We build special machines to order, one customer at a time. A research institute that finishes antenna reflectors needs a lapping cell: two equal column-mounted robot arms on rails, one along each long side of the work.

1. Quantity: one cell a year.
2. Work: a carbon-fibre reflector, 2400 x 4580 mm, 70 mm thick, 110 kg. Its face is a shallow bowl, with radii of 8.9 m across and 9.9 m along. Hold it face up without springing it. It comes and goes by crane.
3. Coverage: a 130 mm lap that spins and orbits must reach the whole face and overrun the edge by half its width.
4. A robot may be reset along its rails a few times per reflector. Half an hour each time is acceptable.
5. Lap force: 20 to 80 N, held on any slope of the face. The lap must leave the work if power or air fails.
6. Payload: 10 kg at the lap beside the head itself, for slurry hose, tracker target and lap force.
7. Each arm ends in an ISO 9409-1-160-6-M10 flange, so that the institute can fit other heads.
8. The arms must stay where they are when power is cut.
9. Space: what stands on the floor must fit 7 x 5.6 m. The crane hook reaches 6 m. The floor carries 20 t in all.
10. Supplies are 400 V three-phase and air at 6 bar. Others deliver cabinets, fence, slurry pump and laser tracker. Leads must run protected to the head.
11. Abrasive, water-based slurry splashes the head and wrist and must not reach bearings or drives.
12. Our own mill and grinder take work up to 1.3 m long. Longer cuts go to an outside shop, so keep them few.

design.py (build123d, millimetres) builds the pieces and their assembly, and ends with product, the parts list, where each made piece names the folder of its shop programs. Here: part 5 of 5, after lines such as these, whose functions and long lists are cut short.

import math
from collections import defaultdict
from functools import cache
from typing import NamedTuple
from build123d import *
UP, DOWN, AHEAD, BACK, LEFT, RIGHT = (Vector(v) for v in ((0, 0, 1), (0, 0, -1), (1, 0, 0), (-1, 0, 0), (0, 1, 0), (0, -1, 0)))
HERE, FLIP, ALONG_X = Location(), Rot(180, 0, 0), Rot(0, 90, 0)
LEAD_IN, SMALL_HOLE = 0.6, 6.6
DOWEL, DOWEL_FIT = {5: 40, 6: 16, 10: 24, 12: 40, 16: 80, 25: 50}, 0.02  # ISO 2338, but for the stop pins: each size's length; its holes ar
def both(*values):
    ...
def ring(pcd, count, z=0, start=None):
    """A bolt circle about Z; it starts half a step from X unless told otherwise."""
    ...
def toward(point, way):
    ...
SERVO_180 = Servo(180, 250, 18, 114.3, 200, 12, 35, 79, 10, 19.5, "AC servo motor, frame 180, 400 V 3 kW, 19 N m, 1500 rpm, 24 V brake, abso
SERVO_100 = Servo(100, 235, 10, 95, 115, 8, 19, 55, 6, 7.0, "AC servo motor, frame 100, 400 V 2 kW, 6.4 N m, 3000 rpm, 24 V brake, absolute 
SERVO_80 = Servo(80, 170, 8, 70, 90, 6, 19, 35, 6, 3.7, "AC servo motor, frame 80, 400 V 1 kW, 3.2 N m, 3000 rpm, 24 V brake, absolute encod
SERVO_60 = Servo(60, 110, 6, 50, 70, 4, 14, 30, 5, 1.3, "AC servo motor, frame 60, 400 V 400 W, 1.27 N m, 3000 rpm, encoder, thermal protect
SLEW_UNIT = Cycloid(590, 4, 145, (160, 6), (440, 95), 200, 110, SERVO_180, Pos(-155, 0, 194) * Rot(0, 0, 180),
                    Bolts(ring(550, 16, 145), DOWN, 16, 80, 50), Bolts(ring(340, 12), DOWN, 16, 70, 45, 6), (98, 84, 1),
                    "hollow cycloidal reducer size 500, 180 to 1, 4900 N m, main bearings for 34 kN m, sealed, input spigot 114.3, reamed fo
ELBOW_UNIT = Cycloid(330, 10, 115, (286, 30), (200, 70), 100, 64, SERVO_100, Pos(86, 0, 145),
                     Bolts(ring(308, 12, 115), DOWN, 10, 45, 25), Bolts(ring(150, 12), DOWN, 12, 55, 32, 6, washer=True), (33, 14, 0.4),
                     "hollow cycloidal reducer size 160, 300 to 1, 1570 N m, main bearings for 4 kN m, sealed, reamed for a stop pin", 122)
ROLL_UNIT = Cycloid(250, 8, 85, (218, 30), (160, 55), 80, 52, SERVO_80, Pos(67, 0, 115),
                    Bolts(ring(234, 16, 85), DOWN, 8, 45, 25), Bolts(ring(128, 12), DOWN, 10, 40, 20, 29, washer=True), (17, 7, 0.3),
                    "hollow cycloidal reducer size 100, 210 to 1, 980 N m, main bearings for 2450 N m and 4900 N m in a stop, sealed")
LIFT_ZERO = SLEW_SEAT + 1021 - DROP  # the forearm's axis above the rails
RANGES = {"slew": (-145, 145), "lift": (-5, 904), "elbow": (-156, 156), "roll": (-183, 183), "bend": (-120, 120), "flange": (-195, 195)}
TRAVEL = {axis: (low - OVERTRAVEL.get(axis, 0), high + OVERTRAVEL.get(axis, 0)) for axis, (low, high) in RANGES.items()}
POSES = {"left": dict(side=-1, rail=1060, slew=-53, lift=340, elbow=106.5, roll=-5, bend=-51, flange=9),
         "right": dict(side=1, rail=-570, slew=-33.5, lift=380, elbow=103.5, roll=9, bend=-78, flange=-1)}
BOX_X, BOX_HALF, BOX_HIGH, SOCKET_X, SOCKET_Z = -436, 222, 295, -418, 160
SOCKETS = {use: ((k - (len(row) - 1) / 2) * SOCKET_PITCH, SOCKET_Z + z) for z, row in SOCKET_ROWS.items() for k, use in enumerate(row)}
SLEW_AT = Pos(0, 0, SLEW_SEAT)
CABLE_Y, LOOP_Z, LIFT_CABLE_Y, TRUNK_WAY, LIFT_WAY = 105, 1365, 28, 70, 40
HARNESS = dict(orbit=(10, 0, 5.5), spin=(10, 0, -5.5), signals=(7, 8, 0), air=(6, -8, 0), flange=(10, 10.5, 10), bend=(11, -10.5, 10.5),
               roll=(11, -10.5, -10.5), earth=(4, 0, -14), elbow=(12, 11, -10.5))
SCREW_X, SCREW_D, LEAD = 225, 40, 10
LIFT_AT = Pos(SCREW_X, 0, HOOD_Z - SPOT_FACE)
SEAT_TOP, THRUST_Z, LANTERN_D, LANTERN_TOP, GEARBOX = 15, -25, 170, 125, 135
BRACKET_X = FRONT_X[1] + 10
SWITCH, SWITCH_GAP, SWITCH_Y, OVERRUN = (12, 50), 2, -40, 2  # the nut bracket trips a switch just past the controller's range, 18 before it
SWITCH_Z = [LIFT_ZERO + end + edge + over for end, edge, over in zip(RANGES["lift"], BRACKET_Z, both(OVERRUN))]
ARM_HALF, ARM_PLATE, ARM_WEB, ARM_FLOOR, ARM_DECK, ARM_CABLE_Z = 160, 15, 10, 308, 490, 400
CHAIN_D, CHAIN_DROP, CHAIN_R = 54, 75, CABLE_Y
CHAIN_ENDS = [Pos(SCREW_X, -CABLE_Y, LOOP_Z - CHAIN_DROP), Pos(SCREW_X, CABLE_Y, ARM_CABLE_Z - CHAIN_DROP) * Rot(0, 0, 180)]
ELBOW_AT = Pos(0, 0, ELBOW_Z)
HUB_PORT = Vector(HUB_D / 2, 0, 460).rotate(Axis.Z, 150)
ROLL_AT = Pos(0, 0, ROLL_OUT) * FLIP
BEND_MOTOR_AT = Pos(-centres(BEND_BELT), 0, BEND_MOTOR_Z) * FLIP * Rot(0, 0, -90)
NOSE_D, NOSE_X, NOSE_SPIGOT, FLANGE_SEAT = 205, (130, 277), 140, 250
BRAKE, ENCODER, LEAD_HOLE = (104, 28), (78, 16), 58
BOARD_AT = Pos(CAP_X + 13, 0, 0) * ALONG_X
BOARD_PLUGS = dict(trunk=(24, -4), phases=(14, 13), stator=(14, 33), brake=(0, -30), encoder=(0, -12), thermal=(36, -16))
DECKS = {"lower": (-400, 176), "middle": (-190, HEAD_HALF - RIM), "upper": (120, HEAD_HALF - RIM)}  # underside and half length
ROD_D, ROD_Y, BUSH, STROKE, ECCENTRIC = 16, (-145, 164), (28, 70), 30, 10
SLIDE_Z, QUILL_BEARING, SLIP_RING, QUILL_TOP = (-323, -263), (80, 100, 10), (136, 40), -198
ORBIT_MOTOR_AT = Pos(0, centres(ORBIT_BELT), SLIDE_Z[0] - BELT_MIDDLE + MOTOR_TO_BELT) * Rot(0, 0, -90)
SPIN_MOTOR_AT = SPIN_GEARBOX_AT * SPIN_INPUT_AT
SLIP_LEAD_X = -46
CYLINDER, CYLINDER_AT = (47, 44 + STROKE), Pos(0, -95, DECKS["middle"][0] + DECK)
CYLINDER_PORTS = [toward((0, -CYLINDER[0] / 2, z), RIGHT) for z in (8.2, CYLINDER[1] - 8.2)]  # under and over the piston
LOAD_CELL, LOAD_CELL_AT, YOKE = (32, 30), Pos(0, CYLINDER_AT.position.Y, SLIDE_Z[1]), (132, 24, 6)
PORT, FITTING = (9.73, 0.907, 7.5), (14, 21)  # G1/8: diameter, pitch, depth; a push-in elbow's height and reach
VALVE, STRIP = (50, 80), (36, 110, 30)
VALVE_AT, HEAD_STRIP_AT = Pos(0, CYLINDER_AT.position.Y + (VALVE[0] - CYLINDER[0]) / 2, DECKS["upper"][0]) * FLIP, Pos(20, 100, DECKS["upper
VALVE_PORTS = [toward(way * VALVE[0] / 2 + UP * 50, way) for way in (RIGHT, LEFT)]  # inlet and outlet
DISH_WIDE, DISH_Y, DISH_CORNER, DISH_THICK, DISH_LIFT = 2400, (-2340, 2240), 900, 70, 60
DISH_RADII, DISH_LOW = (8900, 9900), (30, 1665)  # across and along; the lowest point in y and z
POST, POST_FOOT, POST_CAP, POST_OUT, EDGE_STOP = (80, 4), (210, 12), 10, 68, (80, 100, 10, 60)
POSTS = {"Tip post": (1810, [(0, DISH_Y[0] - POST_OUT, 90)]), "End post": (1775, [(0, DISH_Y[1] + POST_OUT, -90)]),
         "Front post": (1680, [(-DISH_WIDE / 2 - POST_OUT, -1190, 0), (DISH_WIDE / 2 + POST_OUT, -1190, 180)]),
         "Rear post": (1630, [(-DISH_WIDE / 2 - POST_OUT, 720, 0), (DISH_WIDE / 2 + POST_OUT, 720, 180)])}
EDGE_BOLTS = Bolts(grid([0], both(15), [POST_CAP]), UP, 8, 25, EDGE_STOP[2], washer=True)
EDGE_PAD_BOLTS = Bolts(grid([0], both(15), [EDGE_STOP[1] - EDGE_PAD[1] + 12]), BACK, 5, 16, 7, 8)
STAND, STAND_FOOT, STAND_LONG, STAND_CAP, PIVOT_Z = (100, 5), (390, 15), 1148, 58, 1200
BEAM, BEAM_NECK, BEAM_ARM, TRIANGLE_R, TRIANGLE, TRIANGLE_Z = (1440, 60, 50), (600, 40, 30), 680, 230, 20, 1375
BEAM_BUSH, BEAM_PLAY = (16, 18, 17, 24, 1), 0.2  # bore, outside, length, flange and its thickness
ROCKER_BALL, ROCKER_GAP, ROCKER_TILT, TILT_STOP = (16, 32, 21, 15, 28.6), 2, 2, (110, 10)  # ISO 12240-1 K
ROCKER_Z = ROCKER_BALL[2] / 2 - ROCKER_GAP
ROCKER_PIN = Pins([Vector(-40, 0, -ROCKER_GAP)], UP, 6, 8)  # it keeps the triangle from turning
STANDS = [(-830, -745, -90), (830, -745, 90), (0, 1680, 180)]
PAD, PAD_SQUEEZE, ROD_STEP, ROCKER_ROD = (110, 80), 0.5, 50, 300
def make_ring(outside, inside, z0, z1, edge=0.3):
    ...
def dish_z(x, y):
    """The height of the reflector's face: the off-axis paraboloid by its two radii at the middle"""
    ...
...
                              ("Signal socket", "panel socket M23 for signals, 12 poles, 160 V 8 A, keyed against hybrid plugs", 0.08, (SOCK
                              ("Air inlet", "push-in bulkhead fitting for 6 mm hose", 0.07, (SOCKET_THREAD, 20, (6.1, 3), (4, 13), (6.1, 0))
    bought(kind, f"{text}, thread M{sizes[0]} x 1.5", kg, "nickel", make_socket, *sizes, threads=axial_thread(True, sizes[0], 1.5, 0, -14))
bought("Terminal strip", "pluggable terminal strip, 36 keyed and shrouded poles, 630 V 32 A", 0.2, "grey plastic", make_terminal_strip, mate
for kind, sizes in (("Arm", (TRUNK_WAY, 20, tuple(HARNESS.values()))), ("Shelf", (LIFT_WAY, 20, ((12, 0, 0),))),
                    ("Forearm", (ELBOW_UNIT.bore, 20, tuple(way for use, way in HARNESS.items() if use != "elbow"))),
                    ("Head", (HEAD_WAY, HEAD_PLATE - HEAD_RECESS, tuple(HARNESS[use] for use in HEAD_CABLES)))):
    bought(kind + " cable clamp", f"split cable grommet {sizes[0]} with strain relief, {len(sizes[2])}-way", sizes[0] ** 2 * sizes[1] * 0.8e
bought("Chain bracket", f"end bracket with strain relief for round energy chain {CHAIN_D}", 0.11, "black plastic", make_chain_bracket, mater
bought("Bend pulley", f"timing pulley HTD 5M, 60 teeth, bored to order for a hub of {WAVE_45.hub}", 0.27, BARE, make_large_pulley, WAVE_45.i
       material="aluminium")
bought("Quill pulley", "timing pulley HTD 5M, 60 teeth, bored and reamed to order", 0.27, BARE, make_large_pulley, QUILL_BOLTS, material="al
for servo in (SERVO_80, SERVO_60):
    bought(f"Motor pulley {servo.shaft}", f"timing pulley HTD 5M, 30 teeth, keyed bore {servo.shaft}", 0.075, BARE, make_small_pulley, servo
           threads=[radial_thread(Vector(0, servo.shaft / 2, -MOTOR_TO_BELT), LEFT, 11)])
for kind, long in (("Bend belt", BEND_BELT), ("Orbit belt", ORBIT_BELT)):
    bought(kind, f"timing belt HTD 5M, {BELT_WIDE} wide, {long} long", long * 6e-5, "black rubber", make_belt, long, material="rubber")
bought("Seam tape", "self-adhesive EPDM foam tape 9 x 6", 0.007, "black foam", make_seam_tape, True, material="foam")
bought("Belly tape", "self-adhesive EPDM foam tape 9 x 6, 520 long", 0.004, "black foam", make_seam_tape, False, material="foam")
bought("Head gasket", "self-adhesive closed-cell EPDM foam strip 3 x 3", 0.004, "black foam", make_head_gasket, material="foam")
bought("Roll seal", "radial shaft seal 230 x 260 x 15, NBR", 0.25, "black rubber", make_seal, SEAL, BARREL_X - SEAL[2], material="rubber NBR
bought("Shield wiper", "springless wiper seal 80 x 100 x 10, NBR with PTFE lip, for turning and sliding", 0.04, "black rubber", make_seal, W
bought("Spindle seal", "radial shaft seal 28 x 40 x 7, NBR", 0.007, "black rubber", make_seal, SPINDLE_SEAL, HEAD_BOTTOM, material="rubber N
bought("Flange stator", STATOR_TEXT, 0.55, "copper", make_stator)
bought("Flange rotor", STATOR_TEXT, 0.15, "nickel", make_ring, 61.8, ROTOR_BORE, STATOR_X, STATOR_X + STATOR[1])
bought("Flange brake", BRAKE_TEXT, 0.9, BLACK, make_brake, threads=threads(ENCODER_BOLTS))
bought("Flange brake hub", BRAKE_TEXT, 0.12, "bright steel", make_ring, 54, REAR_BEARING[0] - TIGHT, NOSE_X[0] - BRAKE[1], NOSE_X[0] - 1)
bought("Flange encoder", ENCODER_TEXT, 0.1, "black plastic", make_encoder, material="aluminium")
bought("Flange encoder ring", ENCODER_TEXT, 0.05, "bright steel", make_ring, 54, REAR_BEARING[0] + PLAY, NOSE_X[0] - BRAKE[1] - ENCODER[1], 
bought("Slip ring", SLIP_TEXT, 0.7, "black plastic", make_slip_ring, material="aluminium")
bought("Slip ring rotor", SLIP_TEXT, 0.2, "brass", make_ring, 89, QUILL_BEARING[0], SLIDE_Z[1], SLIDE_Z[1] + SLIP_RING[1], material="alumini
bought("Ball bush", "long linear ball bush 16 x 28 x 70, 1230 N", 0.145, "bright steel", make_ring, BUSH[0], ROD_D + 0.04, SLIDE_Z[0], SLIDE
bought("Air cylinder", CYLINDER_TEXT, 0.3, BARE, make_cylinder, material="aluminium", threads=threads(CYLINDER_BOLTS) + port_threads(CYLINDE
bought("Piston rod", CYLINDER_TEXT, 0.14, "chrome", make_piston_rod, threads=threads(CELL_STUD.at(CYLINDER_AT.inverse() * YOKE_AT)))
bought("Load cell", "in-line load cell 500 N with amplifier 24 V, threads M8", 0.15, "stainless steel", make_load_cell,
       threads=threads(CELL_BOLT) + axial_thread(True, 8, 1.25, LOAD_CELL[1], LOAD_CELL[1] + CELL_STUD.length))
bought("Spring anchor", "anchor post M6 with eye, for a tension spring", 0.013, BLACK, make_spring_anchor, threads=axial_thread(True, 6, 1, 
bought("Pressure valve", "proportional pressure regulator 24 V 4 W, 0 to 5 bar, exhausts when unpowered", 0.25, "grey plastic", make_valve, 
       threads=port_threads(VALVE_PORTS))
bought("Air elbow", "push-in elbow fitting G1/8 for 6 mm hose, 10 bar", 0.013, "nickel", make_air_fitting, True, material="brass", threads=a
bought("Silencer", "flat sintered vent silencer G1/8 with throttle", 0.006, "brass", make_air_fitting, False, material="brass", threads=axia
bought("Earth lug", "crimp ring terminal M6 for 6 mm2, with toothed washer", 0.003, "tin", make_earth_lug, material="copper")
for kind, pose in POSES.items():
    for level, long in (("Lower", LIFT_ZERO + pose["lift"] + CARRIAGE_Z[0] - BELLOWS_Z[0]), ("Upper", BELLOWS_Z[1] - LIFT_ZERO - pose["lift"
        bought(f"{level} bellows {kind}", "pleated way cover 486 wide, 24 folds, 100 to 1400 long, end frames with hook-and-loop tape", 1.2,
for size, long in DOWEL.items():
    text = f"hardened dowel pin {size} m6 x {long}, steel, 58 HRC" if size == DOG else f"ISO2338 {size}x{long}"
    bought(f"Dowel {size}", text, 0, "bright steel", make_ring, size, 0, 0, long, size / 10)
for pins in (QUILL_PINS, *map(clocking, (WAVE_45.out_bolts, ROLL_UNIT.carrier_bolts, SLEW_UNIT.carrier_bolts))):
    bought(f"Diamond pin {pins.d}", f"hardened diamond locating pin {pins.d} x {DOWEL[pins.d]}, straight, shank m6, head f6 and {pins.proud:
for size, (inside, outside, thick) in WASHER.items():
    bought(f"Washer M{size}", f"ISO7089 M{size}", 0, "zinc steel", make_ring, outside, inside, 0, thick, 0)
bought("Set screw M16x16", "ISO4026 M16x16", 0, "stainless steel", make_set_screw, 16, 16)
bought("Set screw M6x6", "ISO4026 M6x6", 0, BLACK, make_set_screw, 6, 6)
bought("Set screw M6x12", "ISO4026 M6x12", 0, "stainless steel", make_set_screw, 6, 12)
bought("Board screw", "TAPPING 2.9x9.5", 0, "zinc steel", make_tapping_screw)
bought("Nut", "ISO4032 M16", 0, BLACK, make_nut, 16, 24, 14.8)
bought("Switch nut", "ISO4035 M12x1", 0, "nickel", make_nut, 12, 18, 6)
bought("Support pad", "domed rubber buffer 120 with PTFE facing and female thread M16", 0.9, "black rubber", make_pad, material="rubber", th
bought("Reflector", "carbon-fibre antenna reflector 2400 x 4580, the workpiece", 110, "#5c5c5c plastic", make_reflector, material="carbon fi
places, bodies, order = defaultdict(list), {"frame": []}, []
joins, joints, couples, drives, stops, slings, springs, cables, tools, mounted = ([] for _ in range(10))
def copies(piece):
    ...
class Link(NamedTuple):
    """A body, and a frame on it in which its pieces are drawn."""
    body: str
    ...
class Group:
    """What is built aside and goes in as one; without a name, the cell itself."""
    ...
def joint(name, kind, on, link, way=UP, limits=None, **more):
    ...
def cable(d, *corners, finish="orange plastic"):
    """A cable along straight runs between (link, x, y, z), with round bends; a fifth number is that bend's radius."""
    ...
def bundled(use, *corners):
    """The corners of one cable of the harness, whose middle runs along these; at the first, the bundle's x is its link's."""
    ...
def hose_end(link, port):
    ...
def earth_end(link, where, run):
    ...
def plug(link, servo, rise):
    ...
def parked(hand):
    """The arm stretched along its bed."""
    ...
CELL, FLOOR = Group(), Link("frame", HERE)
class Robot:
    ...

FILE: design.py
    def wire(self):
        b, c, a, h, f, k, w, s = self.base, self.column, self.arm, self.hub, self.fore, self.fork, self.wrist, self.works
        slide, quill, port = s.at(body=self("head slide")), s.at(body=self("quill")), h.at(Rot(0, 0, -30))
        air, earth, black = "blue plastic", "#8cc820 plastic", "black plastic"
        loop = LOOP_Z - CHAIN_DROP - 20 - (TRAVEL["lift"][1] - self.pose["lift"]) / 2 - CHAIN_R
        sag = [(c, SCREW_X, -CABLE_Y, loop), (a, SCREW_X, CABLE_Y, loop - LIFT_ZERO - self.pose["lift"])]
        # Up the column, through the energy chain and the upper arm, and over a bow in the elbow's can
        upper = [(c, 0, 0, 680), (c, 0, 0, 800), (c, 0, -CABLE_Y, 1100), (c, 0, -CABLE_Y, LOOP_Z), (c, SCREW_X, -CABLE_Y, LOOP_Z), *[(*p, CHAIN_R - 12) for p in sag],
                 (a, SCREW_X, CABLE_Y, ARM_CABLE_Z), (a, 500, CABLE_Y, ARM_CABLE_Z), (a, 1000, 115, HUB_PORT.Z), (port, -230, 0, HUB_PORT.Z), (port, -110, 0, HUB_PORT.Z),
                 (port, -110, 0, 900), (port, -110, 0, 1060), (port, 0, 0, 1060), (port, 0, 0, 980)]

        def riser(use, x, y):
            """From a socket up into the slew reducer."""
            return [(b, SOCKET_X + 8, *SOCKETS[use]), (b, -300, *SOCKETS[use]), (b, -120, y, SOCKETS[use][1]), (b, x, y, SOCKETS[use][1]), (b, x, y, 300)]

        def run(use, corners=None, socket=None):
            """A cable of the harness, as far as so many corners of its lower run."""
            return [*riser(socket or use, *HARNESS[use][1:]), *bundled(use, *upper), *bundled(use, *self.lower_run(use)[:corners])]

        def strip(y, x=20):
            """Out of a terminal of the head's strip."""
            return [(s, x, y, DECKS["upper"][0] - STRIP[2]), (s, x, y, 50)]

        board, valve, ram, ring_top = BOARD_AT.position.X + 12, s.at(VALVE_AT), s.at(CYLINDER_AT), SLIDE_Z[1] + SLIP_RING[1]
        self.air = {"of": "air", "bar": 6, "in": b.point(SOCKET_X - 14, *SOCKETS["air"]), "out": ram.at(CYLINDER_PORTS[1]).point(0, 0, -3), "bore": 3}
        cable(14, *riser("slew", -30, -30), (c, -30, -30, 680), (c, -30, -30, 960), *plug(c.at(SLEW_AT * SLEW_UNIT.motor_at), SERVO_180, 145))
        cable(12, *riser("lift", 0, LIFT_CABLE_Y), (c, 0, LIFT_CABLE_Y, 680), (c, 0, LIFT_CABLE_Y, 3660), *plug(c.at(LIFT_AT * Pos(0, 0, LANTERN_TOP + GEARBOX)), SERVO_100, 90))
        for z, x in zip(SWITCH_Z, (8, -8)):
            cable(5, *riser("switches", x, 40), (c, x, 40, 760), (c, 45 + x, 40, 860), (c, 45 + x, SWITCH_Y, 1150), (c, 45 + x, SWITCH_Y, z),
                  (c, BRACKET_X - SWITCH_GAP - SWITCH[1], SWITCH_Y, z), finish=black)
        cable(CHAIN_D, (c.at(CHAIN_ENDS[0]), 0, 0, 15), *[(*p, CHAIN_R) for p in sag], (a.at(CHAIN_ENDS[1]), 0, 0, 15), finish=black)
        cable(HARNESS["elbow"][0], *riser("elbow", *HARNESS["elbow"][1:]), *bundled("elbow", *upper[:-3]), *plug(h.at(ELBOW_AT * ELBOW_UNIT.motor_at), SERVO_100, 260))
        for use, corners, end in (("roll", 3, plug(f.at(ALONG_X * ROLL_AT * ROLL_UNIT.motor_at), SERVO_80, 120)),
                                  ("bend", 5, [(k, -420, -35, -45), (k, -360, -35, -45), *plug(k.at(BEND_MOTOR_AT), SERVO_80, 82)]),
                                  ("flange", 12, [(w, 0, 0, -20), (w, board, 5, -20)]),
                                  *[(use, None, [(s, -38, y - 60, 45), *strip(y)[::-1]]) for use, y in (("signals", 95), ("spin", 110), ("orbit", 125))]):
            cable(HARNESS[use][0], *run(use, corners), *end)
        cable(6, *run("air"), (s, -45, -25, 30), (s, 0, VALVE_AT.position.Y + VALVE[0] / 2 + FITTING[0], 35), hose_end(valve, VALVE_PORTS[0]), finish=air)
        cable(6, hose_end(valve, VALVE_PORTS[1]), hose_end(ram, CYLINDER_PORTS[1]), finish=air)
        stator = [(w, 40, LEAD_HOLE + 10, 0), *[(w, NOSE_X[0] + along, LEAD_HOLE - along, 0) for along in (-10, 20)]]
        for d, use, end in ((5, "stator", stator), (2, "thermal", stator), (4, "brake", [(w, 40, -46, 0), (w, NOSE_X[0] - BRAKE[1], -46, 0)]),
                            (4, "encoder", [(w, 40, -23, 23), (w, NOSE_X[0] - BRAKE[1] - ENCODER[1], -23, 23)])):
            cable(d, *[(w.at(BOARD_AT), *BOARD_PLUGS[use], z) for z in (12, 90)], *end, finish=black)
        cable(4, *strip(55), (s, 18, VALVE_AT.position.Y + VALVE[0] / 2, 50), finish=black)
        cable(4, *strip(64, 32), (s, 30, -58, 25), (ram, 0, CYLINDER[0] / 2 + 4, 130), (ram, 0, CYLINDER[0] / 2 + 4, CYLINDER[1] - 4), finish=black)
        cable(4, *strip(64, 8), (s, -54, 90, -10), (slide, -51, 85, -150), (slide, -51, 85, -210), (slide, -68, 20, -210), (slide, -62, -60, -215),
              (slide.at(LOAD_CELL_AT), -45, 0, LOAD_CELL[1] / 2), (slide.at(LOAD_CELL_AT), -LOAD_CELL[0] / 2, 0, LOAD_CELL[1] / 2), finish=black)
        cable(10, *strip(150, 32), (s, 39, 215, -45), *plug(slide.at(ORBIT_MOTOR_AT), SERVO_60, 100))
        cable(10, *strip(145, 8), (s, -42, 190, -40), (slide, -42, 88, -130), (slide, -42, 88, ring_top - 15), (slide, -30, 63, ring_top - 25))
        cable(8, (quill, SLIP_LEAD_X, 0, ring_top), (quill, SLIP_LEAD_X, 0, QUILL_TOP + 18), (quill, -22, 40, QUILL_TOP + 85), (quill, 0, 46, QUILL_TOP + 140), (quill, 0, 46, QUILL_TOP + 195),
              *plug(quill.at(SPIN_MOTOR_AT), SERVO_60, 35))
        y, z = SOCKETS["slew"]
        cable(4, (b, SOCKET_X + 8, y, z - 8), (b, SOCKET_X + 40, y, z - 12), *earth_end(b, "base", 25), finish=earth)
        cable(4, *riser("lift", 16, LIFT_CABLE_Y), (c, 16, LIFT_CABLE_Y, 720), (c, 70, 20, 800), *earth_end(c, "column", 60), finish=earth)
        cable(4, *run("earth", 3, "roll"), (f, 480, 0, 60), *earth_end(f.at(ALONG_X), "forearm", 25), finish=earth)
        cable(4, (w, board, 5, -28), (w, -100, -60, -45), (w, 80, -61, -48), *earth_end(w.at(ALONG_X), "wrist", 22), finish=earth)
        cable(4, *strip(75), (s, -8, 75, 50), *earth_end(s, "head", 20), finish=earth)


def stud(tree, link, length):
    """A threaded rod that hangs from link's origin; gives the place of the nut by which it is turned, and the rod."""
    shank = tree.put(link(bought(f"Stud {length}", f"ROD M16x{length}", 0, "zinc steel", make_ring, 16, 0, -length, 0, LEAD_IN)), UP, length)
    return link.at(Pos(0, 0, 2 - length)), shank


def set_supports():
    clear = parked("left") | parked("right")
    unloaded = {**clear, "reflector": DISH_LIFT}  # only then can beams and triangles rock as far as their stops
    for kind, (long, spots) in POSTS.items():
        for x, y, angle in spots:
            link, post = FLOOR.at(Pos(x, y, 0) * Rot(0, 0, angle)), Group(f"post {len(places['Post foot']) + 1}")
            mounted.append(post.put(link("Post foot")))
            tube = post.put(link(kind, Pos(0, 0, POST_FOOT[1]), weld=mounted[-1]), UP)
            top = link.at(Pos(0, 0, POST_FOOT[1] + long))
            post.put(top("Post cap", weld=tube), UP)
            post.put(top("Edge stop", EDGE_STOP_AT), UP)
            post.screw(top, EDGE_BOLTS)
            post.put(top("Edge pad", EDGE_STOP_AT), top.way(AHEAD), 20)
            post.screw(top, EDGE_PAD_BOLTS.at(EDGE_STOP_AT), wet=True)
            CELL.put(post, UP, 20)
    for count, (x, y, angle) in enumerate(STANDS, 1):
        link, tree = FLOOR.at(Pos(x, y, 0) * Rot(0, 0, angle)), Group(f"whiffletree {count}")
        mounted.append(tree.put(link("Stand foot")))
        tube = tree.put(link("Stand", Pos(0, 0, STAND_FOOT[1]), weld=mounted[-1]), UP)
        cap = tree.put(link("Stand cap", weld=tube), UP)
        cheeks = tree.put([link("Stand cheek", Pos(0, side, 0), weld=cap) for side in both((BEAM[1] + POST_CAP) / 2 + BEAM_BUSH[4] + BEAM_PLAY)], UP)
        rocker, lever = link.at(Pos(0, 0, PIVOT_Z), f"beam {count}"), Group(f"bushed beam {count}")
        beam = lever.put(rocker("Beam"))
        for side in (LEFT, RIGHT):
            lever.put(rocker("Beam bush", toward(side * BEAM[1] / 2, side), press=beam), link.way(side), 30)
        tree.put(lever, UP)
        tree.put(link("Dowel 16", toward((0, -DOWEL[16] / 2, PIVOT_Z), LEFT), press=cheeks), link.way(LEFT))
        joint(rocker.body, "hinge", link.body, rocker, LEFT, both(BEAM_TILT), holds_by="load", after=unloaded)
        stops.extend({"joint": rocker.body, "at": tilt, "between": [beam, cap]} for tilt in both(BEAM_TILT))
        for arm, letter in zip(both(BEAM_ARM), "ab"):
            seat = rocker.at(Pos(arm, 0, TRIANGLE_Z - PIVOT_Z) * Rot(0, 0, 90))
            end, plate = seat.at(body=f"triangle {count}{letter}"), Group(f"triangle plate {count}{letter}")
            knobs, pivot = [stud(tree, seat.at(Pos(0, 0, TRIANGLE + 20)), ROCKER_ROD)], end.at(Pos(0, 0, ROCKER_Z))
            tree.dowel(seat, ROCKER_PIN, tree.put(seat("Tilt stop"), UP, 60))
            plate.bearing("Rocker bearing", pivot, rocker.body, plate.put(end("Triangle")), DOWN)
            tree.put(plate, UP, 60)
            tree.put(seat("Nut", Pos(0, 0, ROCKER_Z + ROCKER_BALL[2] / 2)), UP, 30)
            joint(end.body, "ball", rocker.body, pivot, UP, {"tilt": both(ROCKER_TILT), "lean": both(ROCKER_TILT), "turn": both(1)}, holds_by="load", after=unloaded)
            tips = [end.point(*p) for p in ring(2 * TRIANGLE_R, 3, 0, 0)]
            slopes = [math.hypot(dish_z(p.X + 1, p.Y) - dish_z(p.X, p.Y), dish_z(p.X, p.Y + 1) - dish_z(p.X, p.Y)) for p in tips]
            crowns = [Pos(p.X, p.Y, dish_z(p.X, p.Y) - DISH_THICK - PAD[0] / 2 * math.hypot(1, slope) + PAD_SQUEEZE) for p, slope in zip(tips, slopes)]
            cell = Link(end.body, HERE)
            knobs += [stud(tree, cell.at(crown * Pos(0, 0, -20)), ROD_STEP * math.ceil((crown.position.Z - TRIANGLE_Z) / ROD_STEP + 1)) for crown in crowns]
            # Pads and knobs are set with high-strength thread locker, so that each turns with its rod.
            # The lock nuts under triangle and beam get a medium one when the pads have been set; a spanner breaks it
            pads = tree.put([cell("Support pad", crown, glue=shank) for crown, (_, shank) in zip(crowns, knobs[1:])], UP, 40)
            tree.put([cell("Nut", toward(p, DOWN)) for p in tips] + [rocker("Nut", toward((arm, 0, -BEAM_NECK[2] / 2), DOWN))], DOWN, 320)
            tree.put([knob("Nut", glue=shank) for knob, shank in knobs], DOWN, 320)
        CELL.put(tree, UP, 20)
    work = FLOOR.at(body="reflector")
    dish = CELL.put(work("Reflector"), UP, 200)
    joint(work.body, "slide", FLOOR.body, work.at(Pos(0, *DISH_LOW)), UP, [0, DISH_LIFT], lifts_off=True, comes_out=True, after=clear)
    stops.append({"joint": work.body, "at": 0, "between": [dish, pads[0]]})


if __name__ == "__main__":
    set_supports()
    robots = [Robot(hand) for hand in POSES]
    assembly = Compound(children=[
        *copies("Bed"),  # Bed
        *copies("Rail"),  # Rail
        *copies("Clamp bar"),  # Clamp bar
        *copies("Guide shoe"),  # Guide shoe
        *copies("Base"),  # Base
        *copies("Socket plate"),  # Socket plate
        *copies("Turntable"),  # Turntable
        *copies("Column foot"),  # Column foot
        *copies("Column front"),  # Column front
        *copies("Column back"),  # Column back
        *copies("Column side"),  # Column side
        *copies("Column rib"),  # Column rib
        *copies("Column step"),  # Column step
        *copies("Column cheek"),  # Column cheek
        *copies("Shelf"),  # Shelf
        *copies("Hood frame"),  # Hood frame
        *copies("Hood front"),  # Hood front
        *copies("Hood back"),  # Hood back
        *copies("Hood side"),  # Hood side
        *copies("Hood rib"),  # Hood rib
        *copies("Hood roof"),  # Hood roof
        *copies("Hood doubler"),  # Hood doubler
        *copies("Front lifting pad"),  # Front lifting pad
        *copies("Rear lifting pad"),  # Rear lifting pad
        *copies("Upper rear cover"),  # Upper rear cover
        *copies("Lower rear cover"),  # Lower rear cover
        *copies("Guard"),  # Guard
        *copies("Guard tube"),  # Guard tube
        *copies("Sill"),  # Sill
        *copies("Thrust seat"),  # Thrust seat
        *copies("Lantern"),  # Lantern
        *copies("Steady seat"),  # Steady seat
        *copies("Stop block"),  # Stop block
        *copies("Nut bracket"),  # Nut bracket
        *copies("Carriage"),  # Carriage
        *copies("Lift index"),  # Lift index
        *copies("Arm root"),  # Arm root
        *copies("Arm side"),  # Arm side
        *copies("Arm web"),  # Arm web
        *copies("Arm rib"),  # Arm rib
        *copies("Arm gusset"),  # Arm gusset
        *copies("Arm cap"),  # Arm cap
        *copies("Hub rib"),  # Hub rib
        *copies("Arm boss"),  # Arm boss
        *copies("Elbow hub"),  # Elbow hub
        *copies("Can ring"),  # Can ring
        *copies("Can shell"),  # Can shell
        *copies("Can lid"),  # Can lid
        *copies("Hose bracket"),  # Hose bracket
        *copies("Forearm"),  # Forearm
        *copies("Forearm cover"),  # Forearm cover
        *copies("Roll housing"),  # Roll housing
        *copies("Roll flange"),  # Roll flange
        *copies("Neck"),  # Neck
        *copies("Fork"),  # Fork
        *copies("Fork cover"),  # Fork cover
        *copies("Fork gasket"),  # Fork gasket
        *copies("Bend motor plate"),  # Bend motor plate
        *copies("Wrist body"),  # Wrist body
        *copies("Bend spacer"),  # Bend spacer
        *copies("Trunnion"),  # Trunnion
        *copies("Wrist cap"),  # Wrist cap
        *copies("Cap gasket"),  # Cap gasket
        *copies("Wrist board"),  # Wrist board
        *copies("Flange housing"),  # Flange housing
        *copies("Rotor hub"),  # Rotor hub
        *copies("Rotor shaft"),  # Rotor shaft
        *copies("Flange sleeve"),  # Flange sleeve
        *copies("Tool flange"),  # Tool flange
        *copies("Centring ring"),  # Centring ring
        *copies("Head back"),  # Head back
        *copies("Head cover"),  # Head cover
        *copies("Head rim"),  # Head rim
        *copies("Lower deck"),  # Lower deck
        *copies("Middle deck"),  # Middle deck
        *copies("Upper deck"),  # Upper deck
        *copies("Guide rod"),  # Guide rod
        *copies("Head slide"),  # Head slide
        *copies("Nut plate"),  # Nut plate
        *copies("Quill"),  # Quill
        *copies("Spring yoke"),  # Spring yoke
        *copies("Lifting spring"),  # Lifting spring
        *copies("Wiper housing"),  # Wiper housing
        *copies("Floor gasket"),  # Floor gasket
        *copies("Orbit shield"),  # Orbit shield
        *copies("Thrust tube"),  # Thrust tube
        *copies("Spindle"),  # Spindle
        *copies("Spindle nose"),  # Spindle nose
        *copies("Lap disc"),  # Lap disc
        *copies("Lap collar"),  # Lap collar
        *copies("Lap foam"),  # Lap foam
        *copies("Lap pad"),  # Lap pad
        *copies("Tip post"),  # Tip post
        *copies("End post"),  # End post
        *copies("Front post"),  # Front post
        *copies("Rear post"),  # Rear post
        *copies("Post foot"),  # Post foot
        *copies("Post cap"),  # Post cap
        *copies("Edge stop"),  # Edge stop
        *copies("Edge pad"),  # Edge pad
        *copies("Stand"),  # Stand
        *copies("Stand foot"),  # Stand foot
        *copies("Stand cap"),  # Stand cap
        *copies("Stand cheek"),  # Stand cheek
        *copies("Beam"),  # Beam
        *copies("Tilt stop"),  # Tilt stop
        *copies("Triangle"),  # Triangle
        *copies("Slew motor"),  # Slew motor
        *copies("Slew motor rotor"),  # Slew motor rotor
        *copies("Arm motor"),  # Arm motor
        *copies("Arm motor rotor"),  # Arm motor rotor
        *copies("Wrist motor"),  # Wrist motor
        *copies("Wrist motor rotor"),  # Wrist motor rotor
        *copies("Head motor"),  # Head motor
        *copies("Head motor rotor"),  # Head motor rotor
        *copies("Spin motor"),  # Spin motor
        *copies("Spin motor rotor"),  # Spin motor rotor
        *copies("Slew reducer case"),  # Slew reducer case
        *copies("Slew reducer carrier"),  # Slew reducer carrier
        *copies("Slew reducer input"),  # Slew reducer input
        *copies("Elbow reducer case"),  # Elbow reducer case
        *copies("Elbow reducer carrier"),  # Elbow reducer carrier
        *copies("Elbow reducer input"),  # Elbow reducer input
        *copies("Roll reducer case"),  # Roll reducer case
        *copies("Roll reducer carrier"),  # Roll reducer carrier
        *copies("Roll reducer input"),  # Roll reducer input
        *copies("Bend reducer housing"),  # Bend reducer housing
        *copies("Bend reducer output"),  # Bend reducer output
        *copies("Bend reducer input"),  # Bend reducer input
        *copies("Flange reducer housing"),  # Flange reducer housing
        *copies("Flange reducer output"),  # Flange reducer output
        *copies("Flange reducer input"),  # Flange reducer input
        *copies("Lift gearbox"),  # Lift gearbox
        *copies("Lift gearbox input"),  # Lift gearbox input
        *copies("Lift gearbox output"),  # Lift gearbox output
        *copies("Spin gearbox"),  # Spin gearbox
        *copies("Spin gearbox input"),  # Spin gearbox input
        *copies("Spin gearbox output"),  # Spin gearbox output
        *copies("Spin coupling"),  # Spin coupling
        *copies("Ball screw"),  # Ball screw
        *copies("Ball nut"),  # Ball nut
        *copies("Shaft nut"),  # Shaft nut
        *copies("Coupling"),  # Coupling
        *copies("Lift guide"),  # Lift guide
        *copies("Guide block"),  # Guide block
        *copies("Thrust bearing outer ring"),  # Thrust bearing outer ring
        *copies("Thrust bearing inner ring"),  # Thrust bearing inner ring
        *copies("Steady bearing outer ring"),  # Steady bearing outer ring
        *copies("Steady bearing inner ring"),  # Steady bearing inner ring
        *copies("Trunnion bearing outer ring"),  # Trunnion bearing outer ring
        *copies("Trunnion bearing inner ring"),  # Trunnion bearing inner ring
        *copies("Rotor bearing outer ring"),  # Rotor bearing outer ring
        *copies("Rotor bearing inner ring"),  # Rotor bearing inner ring
        *copies("Quill bearing outer ring"),  # Quill bearing outer ring
        *copies("Quill bearing inner ring"),  # Quill bearing inner ring
        *copies("Spindle bearing outer ring"),  # Spindle bearing outer ring
        *copies("Spindle bearing inner ring"),  # Spindle bearing inner ring
        *copies("Lap bearing outer ring"),  # Lap bearing outer ring
        *copies("Lap bearing inner ring"),  # Lap bearing inner ring
        *copies("Rocker bearing outer ring"),  # Rocker bearing outer ring
        *copies("Rocker bearing inner ring"),  # Rocker bearing inner ring
        *copies("Beam bush"),  # Beam bush
        *copies("Stop pad"),  # Stop pad
        *copies("Rail bedding"),  # Rail bedding
        *copies("Rail cap"),  # Rail cap
        *copies("Buffer"),  # Buffer
        *copies("Limit switch"),  # Limit switch
        *copies("Socket"),  # Socket
        *copies("Signal socket"),  # Signal socket
        *copies("Air inlet"),  # Air inlet
        *copies("Terminal strip"),  # Terminal strip
        *copies("Arm cable clamp"),  # Arm cable clamp
        *copies("Shelf cable clamp"),  # Shelf cable clamp
        *copies("Forearm cable clamp"),  # Forearm cable clamp
        *copies("Head cable clamp"),  # Head cable clamp
        *copies("Chain bracket"),  # Chain bracket
        *copies("Bend pulley"),  # Bend pulley
        *copies("Quill pulley"),  # Quill pulley
        *copies("Motor pulley 19"),  # Motor pulley 19
        *copies("Motor pulley 14"),  # Motor pulley 14
        *copies("Bend belt"),  # Bend belt
        *copies("Orbit belt"),  # Orbit belt
        *copies("Seam tape"),  # Seam tape
        *copies("Belly tape"),  # Belly tape
        *copies("Head gasket"),  # Head gasket
        *copies("Roll seal"),  # Roll seal
        *copies("Shield wiper"),  # Shield wiper
        *copies("Spindle seal"),  # Spindle seal
        *copies("Flange stator"),  # Flange stator
        *copies("Flange rotor"),  # Flange rotor
        *copies("Flange brake"),  # Flange brake
        *copies("Flange brake hub"),  # Flange brake hub
        *copies("Flange encoder"),  # Flange encoder
        *copies("Flange encoder ring"),  # Flange encoder ring
        *copies("Slip ring"),  # Slip ring
        *copies("Slip ring rotor"),  # Slip ring rotor
        *copies("Ball bush"),  # Ball bush
        *copies("Air cylinder"),  # Air cylinder
        *copies("Piston rod"),  # Piston rod
        *copies("Load cell"),  # Load cell
        *copies("Spring anchor"),  # Spring anchor
        *copies("Pressure valve"),  # Pressure valve
        *copies("Air elbow"),  # Air elbow
        *copies("Silencer"),  # Silencer
        *copies("Earth lug"),  # Earth lug
        *copies("Lower bellows left"),  # Lower bellows left
        *copies("Upper bellows left"),  # Upper bellows left
        *copies("Lower bellows right"),  # Lower bellows right
        *copies("Upper bellows right"),  # Upper bellows right
        *copies("Dowel 5"),  # Dowel 5
        *copies("Dowel 6"),  # Dowel 6
        *copies("Dowel 10"),  # Dowel 10
        *copies("Dowel 12"),  # Dowel 12
        *copies("Dowel 16"),  # Dowel 16
        *copies("Dowel 25"),  # Dowel 25
        *copies("Diamond pin 5"),  # Diamond pin 5
        *copies("Diamond pin 6"),  # Diamond pin 6
        *copies("Diamond pin 10"),  # Diamond pin 10
        *copies("Diamond pin 12"),  # Diamond pin 12
        *copies("Washer M8"),  # Washer M8
        *copies("Washer M10"),  # Washer M10
        *copies("Washer M12"),  # Washer M12
        *copies("Washer M16"),  # Washer M16
        *copies("Set screw M16x16"),  # Set screw M16x16
        *copies("Set screw M6x6"),  # Set screw M6x6
        *copies("Set screw M6x12"),  # Set screw M6x12
        *copies("Board screw"),  # Board screw
        *copies("Nut"),  # Nut
        *copies("Switch nut"),  # Switch nut
        *copies("Support pad"),  # Support pad
        *copies("Reflector"),  # Reflector
        *copies("Stud 300"),  # Stud 300
        *copies("Stud 250"),  # Stud 250
        *copies("Stud 350"),  # Stud 350
        *copies("Stud 450"),  # Stud 450
        *copies("Stud 400"),  # Stud 400
        *copies("Button screw M5x10"),  # Button screw M5x10
        *copies("Button screw M6x10"),  # Button screw M6x10
        *copies("Button screw M6x16"),  # Button screw M6x16
        *copies("Button screw M8x25"),  # Button screw M8x25

        *copies("Screw M3x20"),  # Screw M3x20
        *copies("Screw M4x8"),  # Screw M4x8
        *copies("Screw M4x12"),  # Screw M4x12
        *copies("Screw M4x20"),  # Screw M4x20
        *copies("Screw M4x25"),  # Screw M4x25
        *copies("Screw M4x35"),  # Screw M4x35
        *copies("Screw M4x45"),  # Screw M4x45
        *copies("Stainless screw M5x16"),  # Stainless screw M5x16
        *copies("Screw M5x16"),  # Screw M5x16
        *copies("Screw M5x20"),  # Screw M5x20
        *copies("Screw M5x50"),  # Screw M5x50
        *copies("Stainless screw M5x100"),  # Stainless screw M5x100
        *copies("Screw M6x8"),  # Screw M6x8
        *copies("Screw M6x16"),  # Screw M6x16
        *copies("Screw M6x20"),  # Screw M6x20
        *copies("Screw M6x25"),  # Screw M6x25
        *copies("Screw M6x30"),  # Screw M6x30
        *copies("Screw M6x55"),  # Screw M6x55
        *copies("Screw M8x25"),  # Screw M8x25
        *copies("Screw M8x30"),  # Screw M8x30
        *copies("Screw M8x45"),  # Screw M8x45
        *copies("Screw M8x55"),  # Screw M8x55
        *copies("Screw M8x60"),  # Screw M8x60
        *copies("Screw M10x30"),  # Screw M10x30
        *copies("Screw M10x40"),  # Screw M10x40
        *copies("Screw M10x45"),  # Screw M10x45
        *copies("Screw M10x130"),  # Screw M10x130
        *copies("Screw M12x35"),  # Screw M12x35
        *copies("Screw M12x40"),  # Screw M12x40
        *copies("Screw M12x55"),  # Screw M12x55
        *copies("Screw M12x100"),  # Screw M12x100
        *copies("Screw M16x65"),  # Screw M16x65
        *copies("Screw M16x70"),  # Screw M16x70
        *copies("Screw M16x80"),  # Screw M16x80
        *copies("Screw M20x140"),  # Screw M20x140
        *copies("Screw M20x180"),  # Screw M20x180
    ])

    def move(seconds, left, right, laps=0, press=-STROKE / 2):
        values = {f"{hand} {axis}": v for hand, row in (("left", left), ("right", right)) for axis, v in zip(RANGES, row)}
        values |= {f"{hand} {axis}": v for hand in POSES for axis, v in (("orbit", 360 * laps), ("spin", -720 * laps), ("press", press))}
        return {"move": values, "seconds": seconds}

    product = {
        "name": "Dual column robot cell for lapping an antenna reflector",
        "yearly": 1,
        "pieces": pieces, "bodies": bodies, "joins": joins, "joints": joints, "couples": couples, "drives": drives, "stops": stops,
        "slings": slings, "springs": springs, "tools": tools, "order": order, "stands": False, "mounted": mounted,
        # Each robot's cabinet (left out) takes 400 V three-phase behind 32 A fuses, and limits each output's current. The cell's fence
        # (left out) and the stop buttons lie in one two-channel circuit that cuts all drives and drops the brakes.
        # Rails at the base's sockets: eight 400 V drive outputs, 24 V 5 A for brakes, switches, sensors and valve, air at 6 bar.
        # Each motor has a socket and a hybrid cable of its own: screened phases and earth, and screened pairs for brake, encoder and thermal protector.
        #   slew motor 3 kW, 28 A peak: drive 1, cable 14 (2.5 mm2)
        #   lift and elbow motors 2 kW, 17 A peak: drives 2 and 3, cables 12 (1.5 mm2)
        #   roll and bend motors 1 kW, 10 A peak: drives 4 and 5, cables 11 (1 mm2)
        #   flange stator 1.5 A, 3.7 A peak: drive 6, cable 10 (0.5 mm2) to the wrist board; from there stator, thermal protector, brake 24 V and encoder 5 V
        #   orbit and spin motors 400 W, 1.5 A, 5 A peak: drives 7 and 8, cables 10 (0.5 mm2) by the head's strip, the second through the slip ring
        #   valve, load cell and stroke transmitter: 24 V and three screened analogue pairs, cable 7 to the head's strip, cables 4 from there;
        #   the controller stops the lap when force or stroke leave their limits
        #   two limit switches: 24 V inputs, cables 5
        #   earth: a screw each on base, column, forearm, wrist and head; upper arm and fork by the earth cores of their motors
        #   air: hose 6 from the inlet to the valve, and on to the room over the piston; the room under it breathes through a throttle
        # The harness is of robot cable for 360 degrees of twist a metre, and rolls in its chain at 7.7 diameters or more. It is gripped at the column's wall, the arm's root,
        # the elbow's carrier and the head's back: the slew twists 1.2 m of it, the elbow 0.7 m, the roll 1 m, and bend and flange together 1.3 m.
        # The slurry comes from a pump beside the cell, by a hose that is tied to the elbow's bracket and ends in a nozzle on the head's back; these are left out.
        "cables": cables,
        "show": [move(0.7, (1.5, -8, -3.2, 7.3, 1.8, -3.9), (-2.8, -25, 3.9, -4.9, -1.1, 6.1)),
                 move(0.8, (-10.5, -2, 7.9, 9.5, 2.6, -6.4), (-13.1, -15, 17, -3.5, -3.9, 4.8), 1),
                 move(0.8, (-23.6, 15, 17.3, 12.2, 6.3, -9.5), (-24.6, 4, 28.8, -2.1, -4.3, 3.4), 2),
                 move(0.7, (-14.1, 55, 23.5, 11.4, -9.3, -5.8), (-9.2, 48, 29.3, -1.2, -20, 7.1), 3),
                 move(0.8, (-1.5, 41, 12.6, 9.5, -11.1, -3.7), (-0.3, 31, 16.4, -2.6, -16.1, 7.7), 4),
                 move(1.5, (-25, 480, 15, 45, 40, -60), (-25, 480, 15, -45, 40, 60), 4, 0),
                 move(1.5, (0,) * 6, (0,) * 6, 4, 0)],
        "spec": {"grams": 17200000, "volts": 400, "mates": [["Tool flange-1", "PCD 160"]], "flows": [robot.air for robot in robots]},
    }
